We want to sell a battery window opener with a small solar panel, for outward-opening casements in kitchens, bathrooms and high windows where nobody wants to run mains wiring. We sell online, and people measure badly, so one model has to fit every window from 400 to 650 mm wide. It must push and pull 100 N over 300 mm, at 12.5 mm/s. It holds the sash wherever it stops, without using power, and stops if something is caught. With a flat battery, someone must be able to free the window by hand, without tools.

It goes on the room side of the frame with 4.2 mm window screws. On our windows the sash face sits at least 16 mm further out than the frame face. Cables aside, keep the opener under 55 mm tall and 55 mm out from the frame, and the whole kit under 1.3 kg. The panel goes on the next pane, so no more than 220 x 100 mm including its connection. It should manage two openings and closings a day for a month without sun, and also charge from any 5 V, 2 A USB-C adapter. Expect 0 to 45 °C behind glass. For the parcel it must pack to under 450 mm long and survive a 1 m drop in its carton.

Plan on 20,000 a year. We'd like to sell at about 180 euros, so aim for 60 euros to make. We have an assembly hall, a test bench and a small machine shop. Our usual suppliers do sheet metal, springs, plastics, castings, forgings, extrusions, pressed powder parts, turned and headed parts, gears, rubber, painting, plating and circuit boards.

The designer's answer:

**What the window asks**

The sash needs 100 N. I size the structure for 150 N, to leave something for a sticking seal. In the narrowest window the line of push swings about 26° as the sash opens, so the pusher must follow it. Price, mass and parcel length all favour one slim bar.

**Design decisions**

1. **Push 300 mm from a shallow bar.**
   - A spindle or rack needs its 300 mm of rod behind the frame when shut, against 55 mm allowed.
   - A link arm lies almost along the frame when shut. At 10° it needs 100 / tan 10° = 570 N along the bar to give 100 N at the sash.
   - A chain that folds one way only turns the corner and lies along the bar. Its store is 39 pitches of 8 mm, or 312 mm, which fits the shortest setting in one straight run.

2. **One bar for every width.**
   - Three fixed lengths would be stiffer, but they bring back the wrong-size returns.
   - A 46 x 32 mm sleeve slides over a 43 x 29 mm housing, from 400 to 650 mm over the ears. At full length 60.5 mm still overlaps.
   - An M4 screw in a slot clamps the two outdoor walls together, and four acetal pads guide the slide.
   - Both tubes are aluminium 6063-T6, with walls of 1.2 and 1.3 mm. They hold about 115 cm³ of metal, or 0.31 kg. Steel at the same walls would weigh 0.90 kg and break the mass limit.

3. **Keep the thrust in metal.**
   - The chain leaves 45 mm from the cable end, so the near bracket takes up to 92% of the thrust, or 139 N at peak.
   - The housing's top and bottom walls therefore run on as the near ears. Each takes 70 N on a 5.5 mm lever over an 8 x 1.3 mm section, about 28 MPa.
   - The far end sees at most 19 N across the bar. With the sash open, up to 150 N x sin 26° = 66 N also acts along the bar, shared by both brackets. That is little enough for ears moulded with the far cap: even all 66 N on its two ears gives 33 / (4.5 x 2.5) = 3 MPa beside the pin, against about 50 MPa for PC-ABS.

4. **A chain that can push.**
   - Stainless 301 plates, 0.8 mm thick, have a nose and a recess that butt just past straight.
   - The eye at the tip lies 3 mm toward the plates' backs, so thrust closes the noses.
   - At 150 N the 2 mm pin ends carry 150 / (2 x 3.14) = 24 MPa in shear.

5. **Turn the corner and follow the sash.**
   - A six-tooth sprocket drives the rollers while a hardened steel guide holds them in mesh through 84°.
   - The chain leaves through a sprung swivel. It swings 42° toward the window's hinge: 26° for the sash and 16° for the chain's bow under thrust.

6. **Hold without power.**
   - A spur-only train runs backward under wind, and would need a brake.
   - A one-start worm has a lead angle of 4.8°, which holds while friction stays above 0.083.
   - The stages are 39, 4 and 3 to 1, or 468 to 1. The worm wheel is acetal on a brass worm; the slower, harder-loaded gears are steel.

7. **Motor against load.**
   - The sprocket needs 100 N x 8 mm = 0.8 N m, or about 1.1 N m with friction in the corner and swivel. With the losses of the last gear pair and the bushes, the middle pinion carries 0.43 N m. On its 3.6 mm pitch radius that is about 120 N, and 180 N at peak.
   - I estimate that 22% of the motor's torque gets through: 7.8 mN m x 468 x 0.22 / 8 mm = 100 N. The motor stalls at 22 mN m.
   - The bridge limits current at 2.9 A, near 150 N.
   - Unloaded speed is 7,300 / 468 x 48 / 60 = 12.5 mm/s.
   - The worm's thrust, about 23 N at peak, goes into an MR84 ball bearing and not the motor's bushes.
   - A brushed motor does this with a simple bridge. A brushless one would cost more.

8. **A month without sun.**
   - A full-load stroke takes about 1.9 A for 50 s, or 26 mAh. The month's 120 strokes take 3.2 Ah.
   - One 2.5 Ah cell is too small. Two 18650s in parallel give 5 Ah, and lie end to end above the chain.
   - The 1.6 W panel gives up to 320 mA, so a day's four strokes need at least 20 minutes of full sun.

9. **Wires and controls.**
   - All the bar's electronics sit in the inner body, so no wire crosses the slide.
   - The cable-end cap is PC-ABS, and the housing's front wall stops short under it. That leaves room for the key, and a way out for the radio.
   - Motor lead, pack lead and harness run above the chain, walled off from it.
   - Two Hall sensors count motor turns and a shunt reads current, for finding the end positions and obstacles.

10. **Fix it and free it.**
    - Steel brackets turn on 3 mm pins. Upright slots, 4.5 mm wide for the 4.2 mm window screws, set the height by 3 mm each way.
    - Packers of 1, 2, 4 and 8 mm come in the kit, to go under the sash bracket where the sash lies more than 16 mm out. Without them, each further millimetre would come off the travel. Two 22 mm screws suit up to 7 mm of packers and two 32 mm ones up to 15 mm, which leaves at least 22 - 1.2 - 7 = 13.8 mm of screw in the sash.
    - The sash pin is a detent pin with a ring, drawn with 15 N.

**Making it at 20,000 a year**

- **Extruded:** housing and sleeve in aluminium, chain rail in acetal. Each keeps one section, then is sawn, milled and drilled.
- **Die-cast zinc:** chain shell, gear case, cover, swivel and tip. They need draft; most bores are cored, then drilled, and reamed or tapped where they locate or hold a screw. This costs less than milling each from solid.
- **Moulded:** caps, plug, pads, key, carriers, sash packers and panel housing, with 0.6° draft on most walls.
- **Sintered steel:** sprocket, output gear and middle wheel, all with straight teeth for pressing.
- **Turned and hobbed:** both pinions. The worm wheel is moulded round its pinion, then hobbed.
- **Stamped:** 88 chain plates an opener, the brackets, guide and thrust plate.
- **Headed:** chain pins, bushes, rollers and output shaft.
- **Turned:** worm and bearing spacer.
- **Coiled or die-cut:** the swivel's spring is coiled from wire; buffer, foam pads and tape are cut from sheet.
- **Bought:** motor, bearings, gear pins, battery pack, solar laminate, lead, connectors, sash pin and screws.

**Assembly and service**

1. Lay up the chain in a nest and spin-rivet its pins.
2. Build the motor with its worm and bearing, and screw it to the bare gear case.
3. Lay guide, sprocket, swivel and chain in the shell. Add the gear case, spring and gears, then grease and close.
4. Screw on the rail and both carriers, snap in the pack and plug the leads. This is one cartridge.
5. Slide it into the housing from the cable end and screw it to the floor.
6. Plug in the harness, which has slack for the cap to come 60 mm off, and fit the cap.
7. Add plug, pads, sleeve, lock screw and far cap.
8. Bond the solar laminate into its tray, then add board, strip and foam tape.

For service, the bracket pins slip out once their clips are off. With the bar down, the cap comes off with two screws.

**Check against the brief**

- **Width 400 to 650 mm:** met where there is free space beside the frame, with the bar at 400 to 650 mm over its ears. Missed inside a 400 mm recess: the bracket knuckles add 0.1 mm at each end, and the lead's plug reaches 18.5 mm further. For such a recess the USB-C socket must move to the cap's underside, and the bar must close to under 400 mm over the knuckles; the room for both has to be worked out.
- **300 mm travel:** met with the sash face 16 mm out, between a metal seat at the tip and a buffer at the tail.
- **100 N:** to be tested, since it rests on the 22%.
- **12.5 mm/s:** met unloaded, missed at full load, where I expect about 6 mm/s. Full speed there takes 7.8 mN m at 7,300 rpm, or 6 W, and this motor peaks near 4 W, at half its stall torque and half speed. Would the buyer accept 6 mm/s at 100 N, or pay for a stronger motor and bridge? Whether those fit above the chain is still to be checked.
- **Holds without power:** to be tested with wind shake.
- **Stops on an obstacle:** to be tested, in the cold too, where stiffer grease draws more current. The current limit alone allows 150 N, so the controller acts earlier. It learns the current along the first run, which the fitter must watch, and stops a later run that draws 0.4 A more. From 1.9 A at 100 N to 2.75 A at 150 N, that is about 24 N. Wind or a stiff seal can add as much and stop it short of 100 N, so holding the key down must run it on, up to the current limit, while the user watches.
- **Freed by hand:** to be tested. With the sash shut, a finger has about 24 mm behind the bar to reach the ring.
- **Size:** met, 47.8 mm out from the frame and 48.2 mm tall over the screw heads, or 50.2 mm with the sash pin at its lowest.
- **Sash offset:** met from 16 to 31 mm, where the packers under the sash bracket keep the travel to within 1 mm. Missed beyond 31 mm: a deeper sash takes the rest of its depth off the 300 mm of travel. The buyer must say how deep the sashes go, so that thicker packers and longer screws can be added. A flush one needs packers under the frame brackets, which aren't supplied.
- **Mass under 1.3 kg:** met by estimate, at 1.11 kg, or 1.14 kg with all the packers and their screws.
- **Panel:** met, 193 x 90 mm with its plug.
- **A month without sun:** to be tested. About 1.8 Ah is left for standby.
- **USB-C charging:** to be tested with various adapters. The socket and a 0.6 A charger are there for it.
- **0 to 45 °C:** to be tested. The rail has 1 mm to grow, and needs 0.84 mm.
- **Parcel:** length met at 400.2 mm. The drop is to be tested; the pack sits under two hooks, between foam pads.
- **60 euros:** not costed. Suppliers' quotes must settle it before tooling is ordered. The brushed motor, zinc castings, sintered gears and single model serve it.

Two weak spots remain. A push on the chain's back can fold it when it is far out and lightly loaded. How small a push does it has to be worked out, and the swivel's spring, which keeps the noses closed, made stronger if a knock or a gust is enough. The bar also has no seals, so driving rain through an open window can get in. Water at the pack's live ends could start a fire, so the whole pack must come in a watertight sleeve that gives way when a cell vents, proved by a spray test. Its fit in the carrier is still to be checked. The boards need a protective lacquer too.

The model below doesn't have the sealed pack, the lacquer, the packers with their longer screws or the changes for the 400 mm recess yet. Sealing the pack, lacquering the boards, keeping the chain from folding, fitting the recess, settling the speed at 100 N, the suppliers' quotes and the tests still to be done hold up its release; the packers need only be ready for the first parcels.

design.py (build123d, millimetres) builds the pieces and their assembly, and ends with product, the parts list, where each made piece names the folder of its shop programs. Its other words: bodies: what moves as one, the first standing still; joins: how the copies of a body hold; joints: a tree, each at 0 in the pose drawn; after: joints that move first; holds_by: the pair that keeps a setting, or hand, or load; stops: copies that meet at the end of a range; couples: gears, screws, belts and cables; followers: pushed along until they touch; springs: their two ends; cables: drawn only; order: each copy with the way it comes from, and how far; show: about six seconds of the product at work; stands: false if it is held, hung or bolted down; mounted: what a wall, door or bench holds; part_of: the larger machine; yearly: how many are made in a year; spec: the ratings, loads, sizes and flows of such a product; turn: leaves its place by turning; drives: what moves each axis; tools: tool points with their payload. Part 1 of 3:

FILE: design.py
"""Solar battery chain opener for casement windows 400 to 650 mm wide: 300 mm stroke, 100 N, 12.5 mm/s.

X runs along the bar from the cable end, Y points outdoors, Z is up. The drive's pieces have their origin on the
bar's centre line, abreast of the sprocket.
"""
import functools
import math

from build123d import *


# ---- Bar
BAR_Z = 83  # centre line above the bottom of the lead's loop
BAR_H, BAR_D, BAR_R = 46, 32, 5  # sleeve and caps
SLEEVE_WALL, SLIDE_GAP = 1.2, 0.3
HOUSING_H, HOUSING_D, HOUSING_R = (size - n * (SLEEVE_WALL + SLIDE_GAP) for size, n in ((BAR_H, 2), (BAR_D, 2), (BAR_R, 1)))
HOUSING_WALL = 1.3
ROOM_Z, ROOM_Y, ROOM_R = HOUSING_H / 2 - HOUSING_WALL, HOUSING_D / 2 - HOUSING_WALL, HOUSING_R - HOUSING_WALL
FIT, SLIP = 0.25, 0.15  # a side: between the raw extrusion and what slides through it; round a moulding's locating faces
CAP_L, CAP_WALL = 30, 2
CAP_SEAT, HOUSING_END = 22, 383  # the housing's front wall begins under the cap and ends under the sleeve
SLEEVE_X, SLEEVE_L = 169, 312
SLEEVE_END = SLEEVE_X + SLEEVE_L
FAR_CAP_T = 2.5
GROOVES, GROOVE_PITCH, GROOVE_W, GROOVE_DEEP = 6, 2, 0.9, 0.25
DRAFT, CAST_DRAFT, CORE_DRAFT = 0.6, 2, 3  # plastics; zinc; cored holes in zinc

# ---- Frame fixing and length setting
EAR_L, EAR_W, EAR_R, EAR_Z, EAR_TOP = 6.5, 7.6, 3, 19, HOUSING_H / 2  # two ears at each end; the knuckle lies between +-EAR_Z
# The near ears take nine tenths of the thrust, so they are the housing's own top and bottom walls, which run through the cap as a channel
HOUSING_X, EAR_ROOT, CHANNEL_Y, CHANNEL_R, LIP_L = -EAR_L, 4.7, 0.4, 4, 1.8
HOUSING_L = HOUSING_END - HOUSING_X
HINGE_OUT, HINGE_Y, HINGE_D = 3.5, 8.8, 3  # bracket pin: from the cap's face, behind the centre line, diameter
HINGE_HOLE, KNUCKLE_R, FAR_HINGE_Y = 3.1, 1.6, HINGE_Y + SLIDE_GAP  # the pins go in and out by hand; both brackets seat in one plane
CLIP_D, CLIP_OUTSIDE, CLIP_T, CLIP_Z = 2.3, 6, 0.6, -2 * EAR_TOP - 0.8  # DIN 6799 clip, and its groove's lower flank below the pin's head
BRACKET_T, BRACKET_H, BRACKET_CURL = 1.5, 2 * EAR_Z - 0.4, 270
BRACKET_Y, BRACKET_L, BRACKET_CORNER = 30, 20, 3  # its foot lies beyond the swivel's sweep, and suits a sash set back 16 mm or more
BRACKET_SWINGS = ((-32.5, 98.5), (-181, 33))  # until the foot meets the bar, the plug or the cap
FIXING_D, FIXING_X, FIXING_Z, FIXING_SLOT = 4.5, 8, 10, 6  # upright slots for ST4.2 window screws set the height by +-3
BAR_L = SLEEVE_END + FAR_CAP_T + 2 * EAR_L
LENGTH_RANGE = (400 - BAR_L, 650 - BAR_L)
LOCK_X, LOCK_D, LOCK_SLOT = 374.5, 4, 4.4  # length lock: it draws the outdoor walls of sleeve and housing together
LOCK_ENDS = [LOCK_X - SLEEVE_X - shift + way * (LOCK_D - LOCK_SLOT) / 2 for shift, way in zip(LENGTH_RANGE, (1, -1))]
PAD_XS, PAD_Y, PAD_D, PAD_PRESS, PAD_HEAD, PAD_PROUD = (330, 375), -6, 5, 0.09, 6.6, 0.1  # slide pads
TONGUE_L, TONGUE_W, TONGUE_T, TONGUE_Y = 28, 7, 5.2, 5  # the far cap's tongues
FAR_SCREW_IN, ST_CLEAR = 24, 2.4  # from the sleeve's end; clearance for ST2.2 screws
TONGUE_NOTCH_L, TONGUE_NOTCH_W, TONGUE_NOTCH_Y, NOTCH_R = 30, 9, TONGUE_Y - SLIDE_GAP, 3
PLUG_T, PLUG_BOSS, PLUG_DEEP = 1.8, 11.4, 5.4
PLUG_WEB_L, PLUG_WEB_T, PLUG_LEAD_IN = 13, 2.5, 0.8  # its web reaches from the housing's floor to its roof, behind the tongues
PLUG_WEB_Z, PLUG_BEVEL = ROOM_Z - FIT, ROOM_R - FIT

# ---- Controls in the cable-end cap
KEY_X, KEY_W, KEY_H, KEY_GAP, KEY_BACK = 15, 10, 28, 0.2, 0.4
KEY_RIM, KEY_DISH = 1.4, 0.3
SWITCH_Z, SWITCH_H, SWITCH_TRAVEL, SWITCH_GAP = 9, 7, 0.25, 0.15
LIGHT_X, LIGHT_Z, LIGHT_W, LIGHT_H = 4.5, 1.7, 1.2, 6
RESET_Z, RESET_D = -4.5, 1.4
USB_Z, USB_IN = 3, 0.9  # socket: above the centre line; its mouth behind the outer face
USB_W, USB_H, USB_L = 8.94, 3.26, 6.8  # USB-C receptacle, 8.34 x 2.56 inside
GRIP_W, GRIP_T, GRIP_L, RELIEF_D, RELIEF_L = 12, 6, 21, 6, 4.5
GRIP_OFF, PORT_DEEP = 0.5, 0.6  # from the socket's mouth to the plug's grip; the recess that takes the grip
LEAD_D = 3
LEAD_DOWN = ((-70, 12.5, -40), (-68.5, 11.5, -68))  # the lead's middle, from the bar's cable end: down to its lowest point, and up again
LEAD_LOW = (-60.5, 10, LEAD_D / 2 - BAR_Z)
LEAD_UP = ((-54, 8.5, -67), (-52, 6.5, -36), (-46.5, 4, -11), (-36.5, 1, 0))
CAP_SCREW_X, CAP_SCREW_ZS = 16, (0.5, 12.5)  # on the outdoor face

# ---- Push chain on the pitch, rollers and inner width of ISO 606 05B
STROKE, PITCH = 300, 8
PLATE_T, LOBE_R, WAIST, BACK = 0.8, 3.4, 2.3, 5
RECESS = ((-2.94, 1.7), (-2.45, 3.5), (-2.65, BACK))  # the arc on which the nose of the plate behind butts
BUTT_GAP = 0.07  # more than the play of two pins, so that thrust bows the chain toward its backs, where it is stiff
INNER_GAP, PLATE_PLAY = 3, 0.1
INNER_Z = INNER_GAP / 2 + PLATE_T  # outer face of an inner plate
SHOULDER_Z = INNER_Z + PLATE_PLAY  # the outer plates are riveted down on the pins' shoulders, which keep this play
OUTER_Z = SHOULDER_Z + PLATE_T
ROLLER_D, ROLLER_BORE, ROLLER_L = 5, 3.9, 2.8
BUSH_D, BUSH_SEAT, BUSH_BORE, PRESS = 3.8, 3.4, 2.5, 0.06
BUSH_MOUTH, BUSH_LAND = 2.56, 2  # the bore opens toward both ends, where the pressed-on plates close it again
PIN_D, PIN_SEAT = 2.45, 2  # the play in the bush is that of 05B
RIVET_D, RIVET_H = 2.8, 0.5
TAIL_D, TAIL_H, TAIL_RIVET_D = 5, 4.7, 3.4
STORED, LINKS = 39, 44  # pitches in the store when shut; links in all
CHAIN_Z = -10.5
TIP_EYE, TIP_R, TIP_SEAT = (10.5, 3), 4.5, 5.56  # the eye lies toward the plates' backs, so that thrust closes the noses
SASH_EYE, SASH_T, SASH_REACH, SASH_L, SASH_SCREW_X, SASH_SLOT = 5.2, 1.2, 6.5, 44, 14.5, 2
SASH_FLOAT = 3  # the tip rides this far up or down its pin, as the sash drops
SASH_GAP = 2 * (OUTER_Z + SASH_FLOAT)
SASH_PIN_D, SASH_PIN_GRIP, SASH_PIN_TIP, DETENT_BALL, DETENT_OUT = 5, 15, 5, 2, 0.6  # drawn out by its ring, it frees the window
SASH_PIN_HEAD, SASH_PIN_HEAD_H, RING_D, RING_WIRE = 8, 2.5, 20, 2.5
SASH_SWING = (-88, 74)

# ---- Gearing: 39 x 4 x 3 = 468 to 1, and 48 mm of chain a turn
# Worm, gears, pins, guide, swivel and chain are greased for life with a PAO grease with PTFE, NLGI 2
DRIVE_X = 54
SPROCKET_TEETH, SPROCKET_T, SPROCKET_TIP, HUB_D = 6, 2.5, 8.6, 8.4
PITCH_R = PITCH / 2 / math.sin(math.pi / SPROCKET_TEETH)
MODULE, PINION_TEETH, WHEEL_TEETH, SHIFT, BACKLASH = 0.6, 12, 36, 0.3, 0.05  # middle pinion to output gear
FIRST_MODULE, FIRST_TEETH, MIDDLE_TEETH, FIRST_SHIFT = 0.5, 11, 44, 0.35  # pinion to middle wheel
WORM_MODULE, WORM_WHEEL_TEETH, WORM_SHIFT, WORM_PITCH_D = 0.4, 39, -0.5, 4.8
WORM_LEAD = math.pi * WORM_MODULE
LEAD_ANGLE = math.degrees(math.atan(WORM_MODULE / WORM_PITCH_D))  # under 5 degrees: it holds the sash without power
WORM_D, WORM_ROOT, WORM_GROOVE, WORM_L, WORM_END = 5.6, 3.8, 0.34, 16.5, 1
WORM_SHOULDER_D, WORM_SHOULDER_L, WORM_NECK, WORM_NECK_L, WORM_SEAT = 4.8, 0.7, 3.6, 3.3, 3.97  # the seat leaves room for retaining compound
WORM_WHEEL_PLUS = 0.04  # the thread is thin, so that the plastic teeth can be this much thicker
SPUR_CENTRES, FIRST_CENTRES = MODULE * (PINION_TEETH + WHEEL_TEETH) / 2, FIRST_MODULE * (FIRST_TEETH + MIDDLE_TEETH) / 2
WORM_CENTRES = WORM_PITCH_D / 2 + WORM_MODULE * (WORM_WHEEL_TEETH / 2 + WORM_SHIFT)
AXIS_Y, MOTOR_Y, MOTOR_Z = 1.2, 5.4, 7
OUTPUT_AT, MIDDLE_AT = (0, AXIS_Y), (SPUR_CENTRES, AXIS_Y)
TRAIN_ANGLE = math.asin((MOTOR_Y - WORM_CENTRES - AXIS_Y) / FIRST_CENTRES)
FIRST_AT = (SPUR_CENTRES + FIRST_CENTRES * math.cos(TRAIN_ANGLE), MOTOR_Y - WORM_CENTRES)
PINION_Z, PINION_L, WHEEL_W, MIDDLE_W, GEAR_PIN_D, GEAR_PIN_L = -2, 11, 4, 5.2, 2.5, 20
PINION_BORE = GEAR_PIN_D + 0.1
SPLINE_D, SPLINE_MINOR, SPLINE_PRESS = 7.6, 6.6, 0.06  # the middle pinion's teeth, turned down, key its wheel and bite into it
OUTPUT_Z, OUTPUT_W = 3.7, 5.2
JOURNAL_D, JOURNAL_L, SHAFT_HEX, HEX_BORE, COLLAR_D = 4, 4.1, 4.5, 4.55, 5.6
BRONZE_D, BRONZE_L, LOW_BUSH_Z, HIGH_BUSH_Z = 8, 4, -20, 9.2
BUSH_PRESS = 0.02  # seats of bushes and gear pins are reamed this much under
HUB_Z = LOW_BUSH_Z + JOURNAL_L
MOTOR_X, MOTOR_D, MOTOR_FLATS, MOTOR_L, MOTOR_SHAFT = 41.5, 20.1, 15.1, 32, 2
MOTOR_BOSS, MOTOR_BOSS_H, MOTOR_SCREW_R, MOTOR_TAB_R = 6.1, 1.6, 6, 6.6
THRUST_BORE, THRUST_D, THRUST_W, THRUST_RINGS = 4, 8, 3, (5, 6.9)  # MR84ZZ; its shields lie between these diameters
THRUST_PLATE_T, THRUST_EYE, THRUST_PLAY = 0.8, 6.6, 0.05
SPACER_D, SPACER_BORE, SPACER_L = 7.9, 6.2, 1.9  # longer than the motor's boss, which never touches the bearing
MOTOR_WALL = SPACER_L + THRUST_W + THRUST_PLAY

# ---- Exit swivel: it lets the chain follow the sash toward the window's hinge
LEAN = 6  # the guide turns the chain this much short of square, since the sash's eye first moves toward the cable end
SWING = 42  # 26 degrees in the narrowest window, and 16 for the chain's bow under thrust
SWIVEL_Y = 9.3
SWIVEL_AT = (-PITCH_R / math.cos(math.radians(LEAN)) - (SWIVEL_Y - AXIS_Y) * math.tan(math.radians(LEAN)), SWIVEL_Y)  # its pivot stands on the pin line
SWIVEL_L, SWIVEL_H, SWIVEL_WALL, SWIVEL_DRAFT, TEETH_SLOT = 17.7, 11, 1.6, 1.5, 6.2
SWIVEL_BACK, SWIVEL_FRONT = 7.4, LOBE_R + 0.2  # from the pin line: room for the noses as they swing out, and for the lobes
MOUTH_LEAD_IN, MOUTH_ANGLE, MOUTH_REACH = 0.5, 30, BACK + 0.4  # a side, on the rib's outer end; out to here from the pin line
SWIVEL_KNEE = ((4.2, 1.1), (SWIVEL_FRONT - 0.1, 2.8))  # the lobes cut this corner
SWIVEL_LOW, SWIVEL_HIGH = CHAIN_Z - SWIVEL_H / 2 - 0.1, CHAIN_Z + SWIVEL_H / 2 + 0.2  # its seats in shell and deck
TRUNNION_D, TRUNNION_BORE, TRUNNION_ZS = 4, 4.1, (-19.6, 3.3)
SPRING_WIRE, SPRING_R, SPRING_PITCH, SPRING_Z, SPRING_FREE = 1, 2.8, 1.05, -3.2, 62  # 116 N mm shut, 37 N mm at full swing
SPRING_LEG, SPRING_HOOK_R, SPRING_HOOK_L = 7, 1.3, 2.5
SPRING_HOOK = math.degrees(math.acos(SPRING_HOOK_R / (SPRING_HOOK_R - SPRING_R)))  # turns the wire across the coil's axis
SPRING_TURNS = 5.75 - SPRING_HOOK / 360
SPRING_TOP = SPRING_Z + SPRING_WIRE / 2 + SPRING_TURNS * SPRING_PITCH
PEG_D, PEG_X, PEG_H = 2.4, -14, 2.5  # above the spring's seat; the driver for the lower motor screw passes over it

# ---- Castings
CASE_Y = ROOM_Y - FIT
CASE_X0, SHELL_X1, DECK_X1 = -25, 22, 44
FLOOR_Z, DECK_Z, DECK_T, COVER_Z, COVER_T = -18, -6, 2, 10, 1.6
DECK_TOP, COVER_TOP = DECK_Z + DECK_T, COVER_Z + COVER_T
TIE_AT, DECK_SCREW_AT, COVER_SCREW_AT = ((-19.6, -7.8), (-19.6, 3)), (15, 8), (39.8, -9)
DRIVE_SCREW_AT = (TIE_AT[1], DECK_SCREW_AT)  # through the housing's floor into the shell's posts, on both sides of the chain's exit
RAIL_SCREW_AT, RAIL_BOSS_D, RAIL_BOSS_Z = (27.3, 5.5), 6, -2.2
POST_D, SPIGOT_D, SPIGOT_IN, BOSS_D, PIN_BOSS_D, END_PLAY = 7.2, 5, 1, 11.6, 6.6, 0.2
M3_CLEAR, M2_CLEAR, LEAD_IN = 3.4, 2.2, 0.3
MOUTH_X0, MOUTH_X1, CHEEK = -18.8, 4, 2.4
GUIDE_T, GUIDE_EYE = 2.5, 5.1
GUIDE_Z0, GUIDE_Z1 = CHAIN_Z - GUIDE_T / 2, CHAIN_Z + GUIDE_T / 2
STORE_Y = AXIS_Y - PITCH_R  # the pin line in the store
BUFFER_L, BUFFER_W, BUFFER_H, BUFFER_SQUEEZE = 6, 3, 3, 1  # then the tail pin's head seats on the zinc at both sides of it
BUFFER_X = STORED * PITCH - STROKE - TAIL_D / 2  # its face
SWIVEL_RECESS = ((MOUTH_X0, -9, 7.8), (-12.4, -1.8, 4.2), (-4.5, 2.4, 6))  # under the deck: x, x, and y from which it runs out to the rear
WALL_Y0, WALL_TOP, FACE_Z, FACE_STOCK = -2, 16, -3.4, 0.6  # motor wall; its faces are milled down to FACE_Z
EXIT_NOTCH = (DRIVE_X + MOUTH_X1, SWIVEL_LOW - 0.8, SWIVEL_HIGH + 0.7)  # end, bottom, top

# ---- Store, carriers, boards and battery
RAIL_GROWTH = 1  # at its free end, for 45 C
RAIL_X, RAIL_WALL, RIB_T, CHAIN_PLAY = DRIVE_X + SHELL_X1 + 0.4, 1, 2.2, 0.15
RAIL_L = HOUSING_END - PLUG_T - RAIL_GROWTH - RAIL_X
RAIL_Y0, RAIL_Y1 = STORE_Y - BACK - FIT - RAIL_WALL, STORE_Y + LOBE_R + CHAIN_PLAY + RAIL_WALL
RIB_Y, RIB_TOP = STORE_Y - ROLLER_D / 2 - CHAIN_PLAY, CHAIN_Z + INNER_GAP / 2 - 0.1  # the upper inner plates ride on it
RAMP_DROP, RAMP_ANGLE, RAIL_LEAD_IN = 1, 15, 0.6  # the rib begins 0.85 below the guide's top, and lifts the returning tail
SPINE_T, SPINE_Y = 1.6, 9.3  # the rail's flange, which joins gear case and carriers into one cartridge
CARRIER_SCREW_XS, CARRIER_SCREW_Y = (198, 372), 3.5  # the second stands on a tab beyond the pack's end wall
TRAY_T, TRAY_TOP, TRAY_LEAD_IN, LEG_Y = 1.5, 19, 0.5, SPINE_Y + 0.1  # the walls reach the housing's corners, and hold the rail down either way up
TRAY_FLOOR = DECK_Z + TRAY_T
BOARD_TRAY_X, BOARD_TRAY_L, MOTOR_BAY = DRIVE_X + DECK_X1 + 0.1, 129.8, 42
CELL_TRAY_X = BOARD_TRAY_X + BOARD_TRAY_L + 0.1
CELL_TRAY_L = LOCK_X - PLUG_BOSS / 2 - 0.7 - CELL_TRAY_X
PACK_D, PACK_L, PACK_Z, SADDLES = 19, 135, 6.2, (15, 40, 100, 125)  # two 18650 cells end to end
HOOK_X, HOOK_W, HOOK_BARB, HOOK_Z = 62, 4, 0.55, PACK_Z + 3.4  # the carrier's walls spring apart for the pack, until the housing backs them
FOAM_L, FOAM_W, FOAM_T, FOAM_XS = 30, 8, 2.5, (261, 335)  # squeezed by a quarter between pack and carrier, clear of the housing
PCB_T, PCB_CORNER = 1.6, 1
KEY_PCB_X, KEY_PCB_L, KEY_PCB_H = CAP_WALL + 0.1, 26.8, 39.2
KEY_PCB_Y = -USB_H / 2  # its outdoor face
MAIN_PCB_X, MAIN_PCB_L, MAIN_PCB_W, MAIN_PCB_Z = 155, 72, 22, 0.6
MAIN_HOLES, PCB_HOLE, PILOT_D, SCREW_BOSS_D = ((4, 7.7), (68, -7)), 2.4, 1.8, 4.6
MAIN_PROPS = ((14, -9), (36, 0), (58, 8))
HALL_PCB, HALL_R = (-9.5, 9.5, -15.3, 7), 5.8  # about the motor's axis: up, and across the bar; radius of the latches
GH12, XH6, XH3 = (18.25, 4.25), (17.4, 5.75), (9.9, 5.75)  # JST GH and XH housings: length and thickness
GH_DEEP, XH_DEEP, XH_PITCH, PLUG_OUT = 4.05, 7, 2.5, 2.5
KEY_HARNESS_AT, MAIN_HARNESS_AT = (18.6, -4), (21, 0)  # on their boards: the closed end of each socket
HALL_SOCKET_AT, MAIN_MOTOR_AT, MAIN_CELL_AT = (0, -11.7), (10, 0), (66.6, 2.5)

# ---- Solar panel: 168 x 89.59 x 12.7 with its bracket
PANEL_H, PANEL_W, PANEL_T, STRIP_W, SEAM = 168, 89.59, 12.7, 20, 0.3
PANEL_AT = (-150, 8, 13)  # lower left corner of its face, from the bar's cable end
TAPE_T, TAPE_W, TAPE_L = 1, 15, 120
PANEL_BODY, PANEL_WALL, TRAY_W = PANEL_T - TAPE_T, 1.8, PANEL_W - STRIP_W
STRIP_X = PANEL_W - STRIP_W / 2
LAMINATE_W, LAMINATE_H, LAMINATE_T, LAMINATE_PADS = 65, 163, 2.5, ((22, 34), (44, 34))
CELL_GRID = (2, 5, 30, 30.5)  # columns, rows and size of the cells
STRIP_SCREW_YS, CUP_D, CUP_TOP, WIRE_WAY_Y = (15, 153), 7.8, 3.8, 34
PANEL_PCB_Y, PANEL_PCB_W, PANEL_PCB_L, PANEL_PEG_Y = 2, 15, 26, 21
PANEL_USB_Z = CUP_TOP + PCB_T + USB_H / 2
PANEL_WIRES = ((-2.1, 23.6), (2.1, 23.6))  # solder holes on the panel's board

CUT = Mode.SUBTRACT
UP = (Align.CENTER, Align.CENTER, Align.MIN)


def slope(degrees):
    return math.tan(math.radians(degrees))


def polar(radius, degrees):
    return radius * math.cos(math.radians(degrees)), radius * math.sin(math.radians(degrees))


def oblong(u0, u1, v0, v1, radius=0.0):
    with BuildSketch() as outline:
        with Locations(((u0 + u1) / 2, (v0 + v1) / 2)):
            if radius > 0:
                RectangleRounded(u1 - u0, v1 - v0, radius)
            else:
                Rectangle(u1 - u0, v1 - v0)
    return outline.sketch


def block(u0, u1, v0, v1, w0, w1, draft=0.0, radius=0.0, on=Plane.XY, mode=Mode.ADD):
    """A pad or pocket that has these sizes at height w0 over the plane, and narrows by its draft toward w1."""
    less = abs(w1 - w0) * slope(draft)
    root = oblong(u0, u1, v0, v1, radius)
    end = oblong(u0 + less, u1 - less, v0 + less, v1 - less, radius and max(radius - less, 0.2))
    return loft([on.offset(w0) * root, on.offset(w1) * end], ruled=True, mode=mode)


def post(at, d, w0, w1, draft=0.0, on=Plane.XY, mode=Mode.ADD):
    """A boss or hole of diameter d at height w0 over the plane, which narrows by its draft toward w1."""
    root = Plane(on.from_local_coords((*at, w0)), z_dir=on.z_dir * math.copysign(1, w1 - w0))
    with Locations(root):
        if draft:
            return Cone(d / 2, d / 2 - abs(w1 - w0) * slope(draft), abs(w1 - w0), align=UP, mode=mode)
        return Cylinder(d / 2, abs(w1 - w0), align=UP, mode=mode)


def turned(*profile):
    """A solid of revolution about Z through (radius, z) points."""
    with BuildPart() as piece:
        with BuildSketch(Plane.XZ):
            Polygon(*profile, align=None)
        revolve(axis=Axis.Z)
    return piece.part


FACING_OUT = Plane((0, 0, 0), x_dir=(-1, 0, 0), z_dir=(0, 1, 0))  # u is -x, v is z, w is y


# ---------------------------------------------------------------- Housings and caps
def tube_section(height, depth, radius, wall):
    with BuildSketch() as section:
        RectangleRounded(depth, height, radius)
        RectangleRounded(depth - 2 * wall, height - 2 * wall, radius - wall, mode=CUT)
        groove_r = (GROOVE_W**2 / 4 + GROOVE_DEEP**2) / (2 * GROOVE_DEEP)
        with Locations((GROOVE_DEEP - groove_r - depth / 2, 0)):
            with GridLocations(0, GROOVE_PITCH, 1, GROOVES):
                Circle(groove_r, mode=CUT)
    return section.sketch


def housing_section():
    return tube_section(HOUSING_H, HOUSING_D, HOUSING_R, HOUSING_WALL)


def sleeve_section():
    return tube_section(BAR_H, BAR_D, BAR_R, SLEEVE_WALL)


def housing_plan():
    """What stays of the extrusion, seen from above. Its front is cut away under the cap, for the keys and the antenna."""
    front, rear = HINGE_Y - EAR_W / 2, HINGE_Y + EAR_W / 2
    corners = [(CAP_SEAT, -BAR_D, 0), (CAP_SEAT, CHANNEL_Y, CHANNEL_R), (EAR_ROOT, CHANNEL_Y, 0), (EAR_ROOT, front, CHANNEL_R), (HOUSING_X, front, EAR_R),
               (HOUSING_X, rear, EAR_R), (EAR_ROOT, rear, CHANNEL_R), (EAR_ROOT, BAR_D, 0), (HOUSING_END, BAR_D, 0), (HOUSING_END, -BAR_D, 0)]
    with BuildSketch() as plan:
        Polygon(*[corner[:2] for corner in corners[::-1]], align=None)
        for x, y, radius in corners:
            if radius:
                fillet(plan.vertices().sort_by_distance((x, y, 0))[0], radius)
    return plan.sketch


def make_inner_housing():
    """Origin: as the bar's."""
    end, bottom, top = EXIT_NOTCH
    with BuildPart() as housing:
        extrude(Plane.YZ.offset(HOUSING_X) * housing_section(), HOUSING_L, dir=(1, 0, 0))
        extrude(housing_plan(), BAR_H, both=True, mode=Mode.INTERSECT)
        post((-HINGE_OUT, HINGE_Y), HINGE_HOLE, -BAR_H, BAR_H, mode=CUT)
        # Chain exit, open to the end so that the drive slides in whole
        block(-end, 20, bottom, top, ROOM_Y - 0.3, HOUSING_D, radius=NOTCH_R, on=FACING_OUT, mode=CUT)
        for z in CAP_SCREW_ZS:
            post((-CAP_SCREW_X, z), PILOT_D, ROOM_Y - 1, HOUSING_D, on=FACING_OUT, mode=CUT)
        for x, y in DRIVE_SCREW_AT:
            post((DRIVE_X + x, y), M3_CLEAR, 0, -BAR_H, mode=CUT)
        post((-LOCK_X, 0), LOCK_SLOT, ROOM_Y - 1, HOUSING_D, on=FACING_OUT, mode=CUT)
        for side in (1, -1):
            # Room for the far cap's tongues at the shortest setting
            block(HOUSING_END - TONGUE_NOTCH_L, HOUSING_END + 10, TONGUE_NOTCH_Y - TONGUE_NOTCH_W / 2, TONGUE_NOTCH_Y + TONGUE_NOTCH_W / 2,
                  side * (ROOM_Z - 1), side * HOUSING_H, radius=NOTCH_R, mode=CUT)
            with Locations(*[Location((x, PAD_Y, side * HOUSING_H / 2), (90 - 90 * side, 0, 0)) for x in PAD_XS]):
                CounterSinkHole(PAD_D / 2, PAD_HEAD / 2, 2 * HOUSING_WALL, 90)
    return housing.part


def make_outer_sleeve():
    with BuildPart() as sleeve:
        extrude(Plane.YZ * sleeve_section(), SLEEVE_L, dir=(1, 0, 0))
        with BuildSketch(Plane.XZ):  # the lock screw's slot; its ends stop the slide
            with Locations((sum(LOCK_ENDS) / 2, 0)):
                SlotCenterToCenter(LOCK_ENDS[0] - LOCK_ENDS[1], LOCK_SLOT)
        extrude(amount=-BAR_D, mode=CUT)
        post((SLEEVE_L - FAR_SCREW_IN, TONGUE_Y), ST_CLEAR, -BAR_H, BAR_H, mode=CUT)
    return sleeve.part


def far_ear(side):
    z0, z1 = sorted((side * EAR_Z, side * EAR_TOP))
    with BuildPart() as lug:
        block(FAR_HINGE_Y - EAR_W / 2, FAR_HINGE_Y + EAR_W / 2, z0, z1, FAR_CAP_T - 0.5, FAR_CAP_T + EAR_L, DRAFT, on=Plane.YZ)
        fillet(lug.edges().filter_by(Axis.Z).group_by(Axis.X)[-1], EAR_R)
    return lug.part


def cap_front_openings():
    with BuildSketch() as openings:
        with Locations((KEY_X, 0)):
            SlotOverall(KEY_H, KEY_W, rotation=90)
        with Locations((LIGHT_X, LIGHT_Z)):
            SlotOverall(LIGHT_H, LIGHT_W, rotation=90)
        with Locations((LIGHT_X, RESET_Z)):
            Circle(RESET_D / 2)
    return openings.sketch


CAP_SKIRT = (HOUSING_D / 2 + 0.4, HOUSING_H / 2 + 0.4)  # half sizes inside the cap, at its mouth; its draft leaves 0.1 at the end wall
CAP_ROOM = (BAR_D / 2 - 2.2, BAR_H / 2 - 2.2)  # and in its front half, behind the shoulder on which the housing stops
CAP_INSIDE = CAP_ROOM[0] - (CAP_SEAT - KEY_X) * slope(DRAFT)  # the front wall's inner face at the key
CAP_BACK = BAR_D / 2 - (CAP_L - CAP_SCREW_X) * slope(DRAFT)  # the rear wall's outer face at the screws


def cap_hollow():
    """The room for housing and key board, and the two slots through which the housing's ears leave."""
    (y, z), (room_y, room_z), ear = CAP_SKIRT, CAP_ROOM, EAR_W / 2 + 0.45
    with BuildPart() as slots:
        block(-y, y, -z, z, CAP_L, -1, DRAFT, HOUSING_R + 0.3, Plane.YZ)
        block(HINGE_Y - ear, HINGE_Y + ear, -BAR_H, BAR_H, CAP_L, -1, DRAFT / 2, on=Plane.YZ, mode=Mode.INTERSECT)
        block(SLIP - ROOM_Y, ROOM_Y - SLIP, SLIP - ROOM_Z, ROOM_Z - SLIP, -1, CAP_L, DRAFT, ROOM_R, Plane.YZ, CUT)
    with BuildPart() as hollow:
        block(-y, y, -z, z, CAP_L, CAP_WALL, DRAFT, HOUSING_R + 0.3, Plane.YZ)
        block(-BAR_D, CHANNEL_Y - CHANNEL_R - 0.2, -BAR_H, BAR_H, 0, CAP_SEAT, DRAFT, on=Plane.YZ, mode=CUT)
        block(-room_y, room_y, -room_z, room_z, CAP_SEAT, CAP_WALL, DRAFT, BAR_R - 2.2, Plane.YZ)
        add(slots.part)
    return hollow.part


def make_cable_cap(drilled=True):
    """A cover that carries only the key board."""
    rails_end = CAP_SEAT - CHANNEL_R - 0.5
    with BuildPart() as cap:
        block(-BAR_D / 2, BAR_D / 2, -BAR_H / 2, BAR_H / 2, CAP_L, 0, DRAFT, BAR_R, Plane.YZ)
        fillet(cap.faces().sort_by(Axis.X)[0].edges(), 1.5)
        add(cap_hollow(), mode=CUT)
        for side in (1, -1):
            z0, z1 = sorted((side * (EAR_Z - 0.1), side * (ROOM_Z - SLIP - 0.05)))
            block(HINGE_Y - 2.8, HINGE_Y + 2, z0, z1, 0.5, -LIP_L, DRAFT, on=Plane.YZ)  # rests on the bracket's knuckle
            z0, z1 = sorted((side * (KEY_PCB_H / 2 - 1), side * (CAP_SKIRT[1] + 0.2)))
            for y in (KEY_PCB_Y, KEY_PCB_Y - PCB_T - 1.4):  # rails for the key board
                block(y + 0.1, y + 1.3, z0, z1, CAP_WALL - 0.1, rails_end, DRAFT, on=Plane.YZ)
            z0, z1 = sorted((side * (KEY_PCB_H / 2 + SLIP), side * (CAP_SKIRT[1] + 0.2)))
            block(KEY_PCB_Y - PCB_T - 0.5, KEY_PCB_Y + 0.5, z0, z1, CAP_WALL - 0.1, rails_end, DRAFT, on=Plane.YZ)
        extrude(Plane.XZ.offset(CAP_ROOM[0] - 1) * cap_front_openings(), 4, dir=(0, -1, 0), mode=CUT)
        with BuildSketch(Plane.YZ):  # USB-C port
            with Locations((0, USB_Z)):
                SlotOverall(USB_W + 0.2, USB_H + 0.2, rotation=90)
        extrude(amount=CAP_WALL, mode=CUT)
        block(-GRIP_T / 2 - 0.3, GRIP_T / 2 + 0.3, USB_Z - GRIP_W / 2 - 0.3, USB_Z + GRIP_W / 2 + 0.3, 0, PORT_DEEP, 5, 2.3, Plane.YZ, CUT)
        if drilled:
            for z in CAP_SCREW_ZS:
                post((-CAP_SCREW_X, z), ST_CLEAR, ROOM_Y, BAR_D, on=FACING_OUT, mode=CUT)
    return cap.part


def make_far_cap(drilled=True):
    y, z = BAR_D / 2 - SLEEVE_WALL - SLIP, BAR_H / 2 - SLEEVE_WALL - SLIP
    with BuildPart() as cap:
        block(-BAR_D / 2, BAR_D / 2, -BAR_H / 2, BAR_H / 2, 0, FAR_CAP_T, DRAFT, BAR_R, Plane.YZ)
        fillet(cap.faces().sort_by(Axis.X)[-1].edges(), 1.5)
        block(-y, y, -z, z, 0, -1.3, 3, BAR_R - SLEEVE_WALL, Plane.YZ)  # pilot rim
        block(1.5 - y, y - 1.5, 1.5 - z, z - 1.5, -1.3, 0, 3, BAR_R - SLEEVE_WALL - 1.5, Plane.YZ, CUT)
        for side in (1, -1):
            add(far_ear(side))
            z0, z1 = sorted((side * (z - TONGUE_T), side * (z + 0.03)))
            block(TONGUE_Y - TONGUE_W / 2, TONGUE_Y + TONGUE_W / 2, z0, z1, 0, -TONGUE_L, DRAFT, 0.8, Plane.YZ)
        if drilled:
            post((FAR_CAP_T + HINGE_OUT, FAR_HINGE_Y), HINGE_HOLE, -BAR_H, BAR_H, mode=CUT)
            post((-FAR_SCREW_IN, TONGUE_Y), PILOT_D, -BAR_H, BAR_H, mode=CUT)
    return cap.part


def make_closing_plug():
    """Closes the housing's far end and keeps the lock nut from turning. Origin: on the lock screw."""
    x1 = HOUSING_END - LOCK_X
    back, front, low = ROOM_Y - 0.05, 2 * FIT - ROOM_Y, ROOM_Z - 4
    with BuildPart() as plug:
        with BuildSketch(Plane.YZ.offset(x1 - PLUG_T)):
            Polygon((back, -low), (back, low), (front + 2.4, low), (front, low - 2.4), (front, 2.4 - low), (front + 2.4, -low), align=None)
        extrude(amount=PLUG_T)
        block(-x1, PLUG_T - x1, -low, low, back, front, DRAFT, on=FACING_OUT, mode=Mode.INTERSECT)
        post((0, 0), PLUG_BOSS, back, back - PLUG_DEEP, 1, FACING_OUT)
        block(-x1 + 1, -PLUG_BOSS / 2 + 1.5, -1.2, 1.2, back, back - PLUG_DEEP, 1, on=FACING_OUT)
        with BuildSketch(FACING_OUT.offset(back)) as web:  # keys the plug in the housing
            add(oblong(-x1, PLUG_WEB_L - x1, -PLUG_WEB_Z, PLUG_WEB_Z))
            chamfer(web.vertices().group_by(Axis.X)[-1], PLUG_LEAD_IN)
        extrude(amount=-PLUG_WEB_T, taper=DRAFT)
        with BuildSketch(Plane.YZ):  # bevels clear the housing's corners
            Polygon((back, PLUG_WEB_Z - PLUG_BEVEL), (back, PLUG_WEB_Z), (back - PLUG_BEVEL, PLUG_WEB_Z), align=None)
            mirror(about=Plane.XZ)
        extrude(amount=PLUG_WEB_L, both=True, mode=CUT)
        with BuildSketch(FACING_OUT.offset(back)):
            RegularPolygon(3.6, 6, major_radius=False)
        extrude(amount=-3.3, taper=1, mode=CUT)
        post((0, 0), LOCK_SLOT, back, back - 6, on=FACING_OUT, mode=CUT)
    return plug.part


def make_slide_pad():
    """Pressed into a countersunk hole of the housing, whose face is z = 0; the sleeve covers it at every length."""
    r, head = (PAD_D + PAD_PRESS) / 2, PAD_HEAD / 2
    return turned((0, -HOUSING_WALL), (r - 0.15, -HOUSING_WALL), (r, 0.15 - HOUSING_WALL), (r, r - head), (head - 0.1, -0.1), (head - 0.1, 0), (head - 0.4, PAD_PROUD), (0, PAD_PROUD))


def make_frame_bracket():
    """A hinge leaf: its knuckle stands on the Z axis, its foot runs toward -x behind the bar."""
    r, t, y = KNUCKLE_R, BRACKET_T, BRACKET_Y - HINGE_Y
    with BuildPart() as bracket:
        with BuildSketch():
            with BuildLine():
                Polyline((-BRACKET_L, y), (r, y), (r, 0))
                CenterArc((0, 0), r, 0, -BRACKET_CURL)
                Line(polar(r, -BRACKET_CURL), polar(r + t, -BRACKET_CURL))
                CenterArc((0, 0), r + t, 0, -BRACKET_CURL)
                Polyline((r + t, 0), (r + t, y + t), (-BRACKET_L, y + t), (-BRACKET_L, y))
            make_face()
        extrude(amount=BRACKET_H / 2, both=True)
        for corner, radius in (((r, y), t), ((r + t, y + t), 2 * t)):
            fillet(bracket.edges().filter_by(Axis.Z).sort_by_distance((*corner, 0))[0], radius)
        fillet(bracket.edges().filter_by(Axis.Y).group_by(Axis.X)[0], BRACKET_CORNER)
        with BuildSketch(FACING_OUT.offset(y - 1)):
            with Locations((FIXING_X, 0)):
                Circle(HINGE_D / 2)  # pilot hole
                with GridLocations(0, 2 * FIXING_Z, 1, 2):
                    SlotCenterToCenter(FIXING_SLOT, FIXING_D, rotation=90)
        extrude(amount=t + 2, mode=CUT)
    return bracket.part


BRACKET_PIN = [(0, CLIP_Z - 1.2), (HINGE_D / 2 - 0.4, CLIP_Z - 1.2), (HINGE_D / 2, CLIP_Z - 0.7), (HINGE_D / 2, 0), (2.4, 0), (2.4, 0.6), (2, 1), (0, 1)]


def make_bracket_pin():
    with BuildPart() as pin:
        add(turned(*BRACKET_PIN))
        with BuildSketch(Plane.XY.offset(CLIP_Z)):
            Circle(HINGE_D)
            Circle(CLIP_D / 2, mode=CUT)
        extrude(amount=CLIP_T + 0.05, mode=CUT)
    return pin.part


KEY_PIVOT_Y = -CAP_INSIDE + 0.5
KEY_PCB_FRONT = KEY_PCB_Y - PCB_T
KEY_FACE = KEY_PIVOT_Y + BAR_D / 2 - (CAP_L - KEY_X) * slope(DRAFT) + 0.15  # over its pivot


def make_key():
    """Rocker: the upper half opens, the lower shuts, either stops. Origin: on its pivot; +z is its face."""
    with BuildPart() as key:
        with BuildSketch(Plane.XY.offset(KEY_BACK)):
            SlotOverall(KEY_H - 2 * KEY_GAP, KEY_W - 2 * KEY_GAP, rotation=90)
        extrude(amount=KEY_FACE - KEY_BACK, taper=1)
        fillet(key.faces().sort_by(Axis.Z)[-1].edges(), 0.4)
        with BuildSketch(Plane.XY.offset(KEY_FACE)):  # the dish for the finger
            SlotOverall(KEY_H - 2 * KEY_RIM, KEY_W - 2 * KEY_RIM, rotation=90)
        extrude(amount=-KEY_DISH, taper=60, mode=CUT)
        block(-KEY_W / 2 - 1, KEY_W / 2 + 1, -1, 1, KEY_BACK, KEY_BACK - 1, 2)  # trunnions behind the wall
        block(-2, 2, -0.95, 0.95, KEY_BACK - 1, KEY_PIVOT_Y - KEY_PCB_FRONT + 0.1, 1.5)  # rocks on the board
        for y in (SWITCH_Z, -SWITCH_Z):
            post((0, y), 2.4, KEY_BACK, KEY_PIVOT_Y - KEY_PCB_FRONT + SWITCH_H + SWITCH_GAP, 2)
    return key.part


LIGHT_Y = -CAP_ROOM[0] + (CAP_SEAT - LIGHT_X) * slope(DRAFT) + 0.02


def make_light_pipe():
    """Origin: on the inner face of the cap's wall; +z points to the room."""
    with BuildPart() as pipe:
        block(-1.2, 1.2, -LIGHT_H / 2 - 0.4, LIGHT_H / 2 + 0.4, 0, LIGHT_Y - KEY_PCB_FRONT + 1.4, 1.5, 0.5)
        with BuildSketch():
            SlotOverall(LIGHT_H - 0.06, LIGHT_W - 0.06, rotation=90)
        extrude(amount=2.1)
    return pipe.part


# ---------------------------------------------------------------- Chain
@functools.cache
def plate_outline():
    """Holes at x = 0 and PITCH; the back lies at +y, the nose at +x. The chain folds toward -y only."""
    nose = [(x + 2 * PITCH - BUTT_GAP, y) for x, y in RECESS]
    blend = ((PITCH / 2) ** 2 + WAIST**2 - LOBE_R**2) / (2 * (LOBE_R - WAIST))
    dip = math.degrees(math.atan2(WAIST + blend, PITCH / 2))
    rear, front = polar(LOBE_R, -dip), polar(LOBE_R, 180 + dip)
    front, shoulder = (PITCH + front[0], front[1]), (PITCH + LOBE_R, 0)
    with BuildSketch() as outline:
        with BuildLine():
            ThreePointArc(*RECESS)
            Line(RECESS[2], nose[2])
            ThreePointArc(*nose)
            RadiusArc(nose[0], shoulder, -2)
            ThreePointArc(shoulder, (PITCH, -LOBE_R), front)
            ThreePointArc(front, (PITCH / 2, -WAIST), rear)
            ThreePointArc(rear, (-LOBE_R, 0), RECESS[0])
        make_face()
        fillet(outline.vertices().group_by(Axis.Y)[-1], 0.4)
    return outline.sketch


def link_plate(hole):
    with BuildPart() as plate:
        extrude(plate_outline(), PLATE_T, dir=(0, 0, 1))
        with Locations((0, 0, PLATE_T), (PITCH, 0, PLATE_T)):
            Hole(hole / 2)
    return plate.part


def make_inner_plate():
    return link_plate(BUSH_SEAT)


def make_outer_plate():
    return link_plate(PIN_SEAT)


BUSH_SIDE = [((BUSH_SEAT + PRESS) / 2 - 0.1, INNER_Z), ((BUSH_SEAT + PRESS) / 2, INNER_Z - 0.2), ((BUSH_SEAT + PRESS) / 2, INNER_GAP / 2), (BUSH_D / 2, INNER_GAP / 2)]
BUSH_FLARE = [(BUSH_BORE / 2, BUSH_LAND / 2), (BUSH_MOUTH / 2, INNER_Z)]


def make_chain_bush():
    return turned(*both_ends([*BUSH_FLARE, *BUSH_SIDE]))


def make_chain_roller():
    with BuildPart() as roller:
        Cylinder(ROLLER_D / 2, ROLLER_L)
        Cylinder(ROLLER_BORE / 2, ROLLER_L, mode=CUT)
    return roller.part


def rivet_head(d, z):
    return [(d / 2, z), (d / 2, z + RIVET_H / 2), (d / 2 - RIVET_H / 2, z + RIVET_H), (0, z + RIVET_H)]


def both_ends(upper):
    return [(r, -z) for r, z in upper[::-1]] + upper


PIN_SHOULDER = [(PIN_D / 2, SHOULDER_Z), (PIN_SEAT / 2, SHOULDER_Z)]
TAIL_PIN_FOOT = [(0, -INNER_Z - TAIL_H), (TAIL_D / 2 - 0.3, -INNER_Z - TAIL_H), (TAIL_D / 2, 0.3 - INNER_Z - TAIL_H), (TAIL_D / 2, -INNER_Z), (PIN_D / 2, -INNER_Z)]


def make_chain_pin():
    return turned(*both_ends([*PIN_SHOULDER, (PIN_SEAT / 2, OUTER_Z), *rivet_head(RIVET_D, OUTER_Z)]))


def make_tail_pin():
    """Its long head hangs below the chain and meets the buffer at the end of the stroke."""
    return turned(*TAIL_PIN_FOOT, (PIN_D / 2, INNER_Z), *rivet_head(TAIL_RIVET_D, INNER_Z))


def make_chain_tip(drilled=True):
    """Origin: on the chain's last pin. Its seat butts on the noses of the first outer plates."""
    x, y = TIP_EYE
    with BuildPart() as tip:
        with BuildSketch() as shank:
            with BuildLine():
                Polyline((-1.6, BACK + 0.6), (x, BACK + 0.6), (x, y - TIP_R + 0.2), (0, -LOBE_R))
                RadiusArc((0, -LOBE_R), (-LOBE_R, 0), LOBE_R)
                Polyline((-LOBE_R, 0), (-1.6, 2.6), (-1.6, BACK + 0.6))
            make_face()
        for way in (1, -1):
            extrude(shank.sketch, INNER_Z, dir=(0, 0, way))
        for way in (1, -1):
            block(TIP_SEAT - 0.1, x + TIP_R, y - TIP_R, y + TIP_R, 0, way * OUTER_Z, CAST_DRAFT, 1.5)
            block(-2, TIP_SEAT + 2, BACK + 0.02, BACK + 1.6, 0, way * OUTER_Z, 1, 0.5)  # lies along the plates' backs
        for way in (1, -1):
            if drilled:
                post((0, 0), BUSH_BORE, 0, way * OUTER_Z, mode=CUT)
                post(TIP_EYE, SASH_EYE, 0, way * OUTER_Z, mode=CUT)
            else:
                post(TIP_EYE, SASH_EYE - 0.5, way * OUTER_Z, 0, CORE_DRAFT, mode=CUT)
    return tip.part


SASH_EAR_R, SASH_RIB = 4.8, 5  # round the pin; height of the flanges at their ends


def make_sash_bracket():
    """A channel screwed to the sash; origin on its pin, the sash at +y."""
    back, half = SASH_REACH + SASH_T, SASH_GAP / 2 + SASH_T
    with BuildPart() as bracket:
        with BuildSketch(Plane.YZ):
            add(oblong(-20, back, -half, half, 2 * SASH_T))
            add(oblong(-21, SASH_REACH, -SASH_GAP / 2, SASH_GAP / 2, SASH_T), mode=CUT)
        extrude(amount=SASH_L / 2, both=True)
        extrude(sash_flange(), half, both=True, mode=Mode.INTERSECT)
        post((0, 0), SASH_EYE, -half, half, mode=CUT)
        with BuildSketch(Plane.XZ):
            with GridLocations(2 * SASH_SCREW_X, 0, 2, 1):
                SlotCenterToCenter(SASH_SLOT, FIXING_D)
        extrude(amount=-back, mode=CUT)
    return bracket.part


SASH_CORNERS = [(SASH_L / 2, SASH_REACH - SASH_RIB, 1.5), (2 * SASH_EAR_R, SASH_REACH - SASH_RIB, 3), (SASH_EAR_R - 1, -SASH_EAR_R, 3)]  # x, y, radius


def sash_flange():
    corners = SASH_CORNERS + [(-x, y, r) for x, y, r in SASH_CORNERS[::-1]]
    with BuildSketch() as flange:
        Polygon((-SASH_L / 2, 2 * SASH_REACH), (SASH_L / 2, 2 * SASH_REACH), *[c[:2] for c in corners], align=None)
        for x, y, radius in corners:
            fillet(flange.vertices().sort_by_distance((x, y, 0))[0], radius)
    return flange.sketch


def guide_outline():
    """The rollers run on its inner edge, between the inner plates; its end stops the swivel when the chain leaves without a kink."""
    track, out, ahead = PITCH_R + ROLLER_D / 2, Vector(polar(1, 180 + LEAN)), Vector(polar(1, 90 + LEAN))
    arc_end, track_end = Vector(OUTPUT_AT) + out * track, Vector(SWIVEL_AT) + out * ROLLER_D / 2
    corner = (CASE_X0, SWIVEL_Y + (CASE_X0 - SWIVEL_AT[0]) * slope(LEAN))
    with BuildSketch() as outline:
        with BuildLine():
            Polyline(arc_end, track_end - ahead * 0.6, track_end + out * 0.3, corner, (CASE_X0, -CASE_Y),
                     (SHELL_X1, -CASE_Y), (SHELL_X1, AXIS_Y - track - 0.3), (SHELL_X1 - 1, AXIS_Y - track), (0, AXIS_Y - track))
            RadiusArc((0, AXIS_Y - track), arc_end, track)
        make_face()
        for at in (corner, (CASE_X0, -CASE_Y), (SHELL_X1, -CASE_Y)):
            fillet(outline.vertices().sort_by_distance((*at, 0))[0], 1.3)
    return outline.sketch


def make_curved_guide():
    with BuildPart() as guide:
        extrude(guide_outline(), GUIDE_T, dir=(0, 0, 1))
        with Locations(*[(*at, GUIDE_T) for at in TIE_AT]):
            Hole(GUIDE_EYE / 2)
    return guide.part


def swivel_section():
    """The broached way for the chain, as (z, x). The rollers run on the rib, which is as thin as the guide out to where the noses swing."""
    high, rib, track = SWIVEL_H / 2 - SWIVEL_WALL, GUIDE_T / 2, -ROLLER_D / 2 - 0.05
    side = [(high, SWIVEL_FRONT), (high, -SWIVEL_BACK), (rib, -SWIVEL_BACK), (rib, track)]
    return side + [(-z, x) for z, x in side[::-1]]


def swivel_core():
    """The same way as cast: flared where the lobes come in, and slotted there for the sprocket's teeth."""
    high, less, (x, y) = SWIVEL_H / 2 - SWIVEL_WALL, SWIVEL_L * slope(SWIVEL_DRAFT), SWIVEL_KNEE[0]
    with BuildPart() as core:
        with BuildSketch():
            Polygon((0.1 - SWIVEL_BACK + less, SWIVEL_L), (0.1 - SWIVEL_BACK - 3 * slope(SWIVEL_DRAFT), -3), (x + (y + 3) * slope(LEAN + SWING), -3), *SWIVEL_KNEE,
                    (SWIVEL_FRONT - 0.1 - less, SWIVEL_L), align=None)
        extrude(amount=SWIVEL_H, both=True)
        block(-12, 12, -high - 0.04, high + 0.04, -3, SWIVEL_L, SWIVEL_DRAFT, on=FACING_OUT, mode=Mode.INTERSECT)
        block(ROLLER_D / 2 - less - 0.05, 12, -GUIDE_T / 2 - less - 0.05, GUIDE_T / 2 + less + 0.05, SWIVEL_L, 0, SWIVEL_DRAFT, on=FACING_OUT, mode=CUT)
        block(-9, 0, -INNER_GAP / 2 - 0.25, INNER_GAP / 2 + 0.25, -3, TEETH_SLOT, CAST_DRAFT, on=FACING_OUT)
    return core.part

def swivel_lead_in():
    """Two cast slopes on the rib's outer end, which lift each returning inner plate onto it. Beyond them the end stays square, as the tip's seat."""
    low, high = GUIDE_T / 2 - MOUTH_LEAD_IN, INNER_Z
    foot = SWIVEL_L - (high - low) / slope(MOUTH_ANGLE)
    with BuildPart() as slopes:
        with BuildSketch(Plane.YZ):
            Polygon((SWIVEL_L, low), (SWIVEL_L, high + 0.2), (foot, high), align=None)
            mirror(about=Plane.XZ)
        extrude(amount=SWIVEL_BACK, both=True)
        block(ROLLER_D / 4, MOUTH_REACH, -SWIVEL_H, SWIVEL_H, SWIVEL_L, foot, CAST_DRAFT, on=FACING_OUT, mode=Mode.INTERSECT)
    return slopes.part


def make_exit_swivel(broached=True):
    """A sleeve that always holds two of the chain's rollers. Origin: on its pivot, in the chain's middle plane; the chain leaves toward +y."""
    back, front, lean = -SWIVEL_BACK - SWIVEL_WALL, SWIVEL_FRONT + SWIVEL_WALL, slope(SWIVEL_DRAFT)
    slot, floor, top = SPRING_WIRE / 2 + 0.02, SPRING_TOP - SPRING_WIRE / 2 - 0.2 - CHAIN_Z, TRUNNION_ZS[1] - CHAIN_Z
    with BuildPart() as swivel:
        with BuildSketch():
            Polygon((back, 0), (0, 0), (0.1, -1), (front + 0.5, -1), (front + 1.4, 0), (front, 1.8), (front - (SWIVEL_L - 1.8) * lean, SWIVEL_L),
                    (back + SWIVEL_L * lean, SWIVEL_L), align=None)
        extrude(amount=SWIVEL_H / 2, both=True)
        with BuildSketch(Plane.YZ):  # draft, both ways from the pivot
            roof = [(y, SWIVEL_H / 2 - abs(y) * lean) for y in (-2, 0, SWIVEL_L)]
            Polygon(*[(y, -z) for y, z in roof], *roof[::-1], align=None)
        extrude(amount=12, both=True, mode=Mode.INTERSECT)
        r, low = TRUNNION_D / 2, TRUNNION_ZS[0] - CHAIN_Z
        add(turned((0, low), (r - LEAD_IN, low + 0.1), (r, low + 0.1 + LEAD_IN), (r, top - 0.1 - LEAD_IN), (r - LEAD_IN, top - 0.1), (0, top)))
        add(swivel_core(), mode=CUT)
        add(swivel_lead_in(), mode=CUT)
        for way in (1, -1):  # the slot for the spring's hook
            block(-slot - 0.1, slot + 0.1, floor - 0.1, top + 1, way * r, 0, 3, on=FACING_OUT, mode=CUT)
        block(-3, 0.3, floor - 0.2, top + 1, r, math.sqrt(SPRING_R * (SPRING_R - 2 * SPRING_HOOK_R)), 3, on=FACING_OUT, mode=CUT)
        if broached:
            with BuildSketch(Plane.ZX):
                Polygon(*swivel_section(), align=None)
            extrude(amount=SWIVEL_L, both=True, mode=CUT)
    return swivel.part


def make_swivel_spring():
    """Turns the swivel toward the window's hinge, which keeps the chain's noses closed. Origin: on its axis, in the plane of its leg."""
    rise = SPRING_TURNS * SPRING_PITCH
    with BuildPart() as spring:
        with BuildLine() as wire:
            Line((-SPRING_LEG, -SPRING_R, 0), (0, -SPRING_R, 0))
            add(Rot(0, 0, -90) * Helix(SPRING_PITCH, rise, SPRING_R, mode=Mode.PRIVATE))
            centre = Vector(*polar(SPRING_R - SPRING_HOOK_R, 180 - SPRING_HOOK), rise)
            hook = ThreePointArc(*[centre + Vector(polar(SPRING_HOOK_R, 180 - SPRING_HOOK * part)) for part in (1, 0.5, 0)])
            Line(hook @ 1, hook @ 1 - Vector(0, SPRING_HOOK_L))
        with BuildSketch(Plane((-SPRING_LEG, -SPRING_R, 0), z_dir=(1, 0, 0))):
            Circle(SPRING_WIRE / 2)
        sweep(path=wire.wire())
    return spring.part


def rail_section():
    with BuildSketch() as section:
        add(oblong(RAIL_Y0, RAIL_Y1, -ROOM_Z, DECK_Z))
        fillet(section.vertices().sort_by_distance((RAIL_Y0, -ROOM_Z, 0))[0], ROOM_R + 0.1)
        add(oblong(RAIL_Y1, SPINE_Y, DECK_Z - SPINE_T, DECK_Z))
        fillet(section.vertices().sort_by_distance((RAIL_Y1, DECK_Z - SPINE_T, 0))[0], RAIL_WALL)
        with BuildSketch(mode=CUT) as channel:
            add(oblong(RAIL_Y0 + RAIL_WALL, RAIL_Y1 - RAIL_WALL, RAIL_WALL - ROOM_Z, 0))
            fillet(channel.vertices().group_by(Axis.Y)[0], ROOM_R + 0.1 - RAIL_WALL)
        add(oblong(RAIL_Y0 + 0.1, RIB_Y, RIB_TOP - RIB_T, RIB_TOP, 0.5))
    return section.sketch


RAIL_HOLES = [(DRIVE_X + RAIL_SCREW_AT[0] - RAIL_X, RAIL_SCREW_AT[1], M3_CLEAR), *[(x - RAIL_X, CARRIER_SCREW_Y, ST_CLEAR) for x in CARRIER_SCREW_XS]]
RAMP_L = (DECK_Z - RIB_TOP + RAMP_DROP) / slope(RAMP_ANGLE)


def make_chain_rail():
    with BuildPart() as rail:
        extrude(Plane.YZ * rail_section(), RAIL_L, dir=(1, 0, 0))
        with BuildSketch(Plane.XZ.offset(-RIB_Y)):  # the ramp on rib and front wall
            Polygon((0, RIB_TOP - RAMP_DROP), (RAMP_L, DECK_Z), (0, DECK_Z), align=None)
        extrude(amount=RIB_Y - RAIL_Y0, mode=CUT)
        with BuildSketch():  # the edge that leads into the housing
            Polygon((RAIL_L - RAIL_LEAD_IN, RAIL_Y0), (RAIL_L, RAIL_Y0), (RAIL_L, RAIL_Y0 + RAIL_LEAD_IN), align=None)
        extrude(amount=-ROOM_Z, mode=CUT)
        for x, y, d in RAIL_HOLES:
            post((x, y), d, DECK_Z, -ROOM_Z, mode=CUT)
    return rail.part


def make_buffer():
    """Origin: under the middle of its face."""
    with BuildPart() as buffer:
        block(-BUFFER_L, 0, -BUFFER_W / 2, BUFFER_W / 2, 0, BUFFER_H, radius=0.5)
    return buffer.part


# ---------------------------------------------------------------- Gears
@functools.cache
def teeth(module, count, shift, backlash=BACKLASH):
    """Involute teeth of 20 degrees; one points along +x."""
    pitch_r = module * count / 2
    base, root, tip = pitch_r * math.cos(math.radians(20)), pitch_r + module * (shift - 1.25), pitch_r + module * (shift + 1)
    thick = module * (math.pi / 2 + 2 * shift * slope(20)) - backlash

    def half_angle(r):
        roll = math.acos(min(base / r, 1))
        return math.degrees(thick / 2 / pitch_r + slope(20) - math.radians(20) - math.tan(roll) + roll)

    start = max(base, root)
    radii = [start, start + 0.4 * (tip - start), tip]
    with BuildSketch() as wheel:
        with BuildLine():
            for k in range(count):
                turn = 360 * k / count
                for side in (-1, 1):
                    ThreePointArc(*[polar(r, turn + side * half_angle(r)) for r in radii])
                    if root < base:
                        Line(polar(root, turn + side * half_angle(base)), polar(base, turn + side * half_angle(base)))
                RadiusArc(polar(tip, turn - half_angle(tip)), polar(tip, turn + half_angle(tip)), -tip)
                RadiusArc(polar(root, turn + half_angle(start)), polar(root, turn + 360 / count - half_angle(start)), -root)
        make_face()
    return wheel.sketch


def pinion_teeth():
    return teeth(FIRST_MODULE, FIRST_TEETH, FIRST_SHIFT)


def middle_teeth():
    return teeth(FIRST_MODULE, MIDDLE_TEETH, -FIRST_SHIFT)


def middle_spline():
    """The middle wheel's bore: tight on the tips of the pinion's teeth, and free on their flanks."""
    with BuildSketch() as spline:
        add(teeth(MODULE, PINION_TEETH, SHIFT, 0))
        Circle(SPLINE_D / 2, mode=Mode.INTERSECT)
        Circle(SPLINE_MINOR / 2)
    return spline.sketch


def hexagon(across):
    with BuildSketch() as outline:
        RegularPolygon(across / 2, 6, major_radius=False)
    return outline.sketch


def make_pinion():
    with BuildPart() as pinion:
        extrude(pinion_teeth(), PINION_L, dir=(0, 0, 1))
        post((0, 0), PINION_BORE, 0, PINION_L, mode=CUT)
    return pinion.part


def dish(inner, outer, z, deep):
    """A ring-shaped recess in a wheel's face at z."""
    lean = abs(deep) * slope(10)
    return turned((inner, z), (outer, z), (outer - lean, z + deep), (inner + lean, z + deep))


def make_middle_pinion():
    seat = (SPLINE_D + SPLINE_PRESS) / 2
    with BuildPart() as pinion:
        extrude(teeth(MODULE, PINION_TEETH, SHIFT), PINION_L, dir=(0, 0, 1))
        add(turned((seat - 0.2, 0), (SPLINE_D, 0), (SPLINE_D, MIDDLE_W), (seat, MIDDLE_W), (seat, 0.2)), mode=CUT)
        post((0, 0), PINION_BORE, 0, PINION_L, mode=CUT)
    return pinion.part
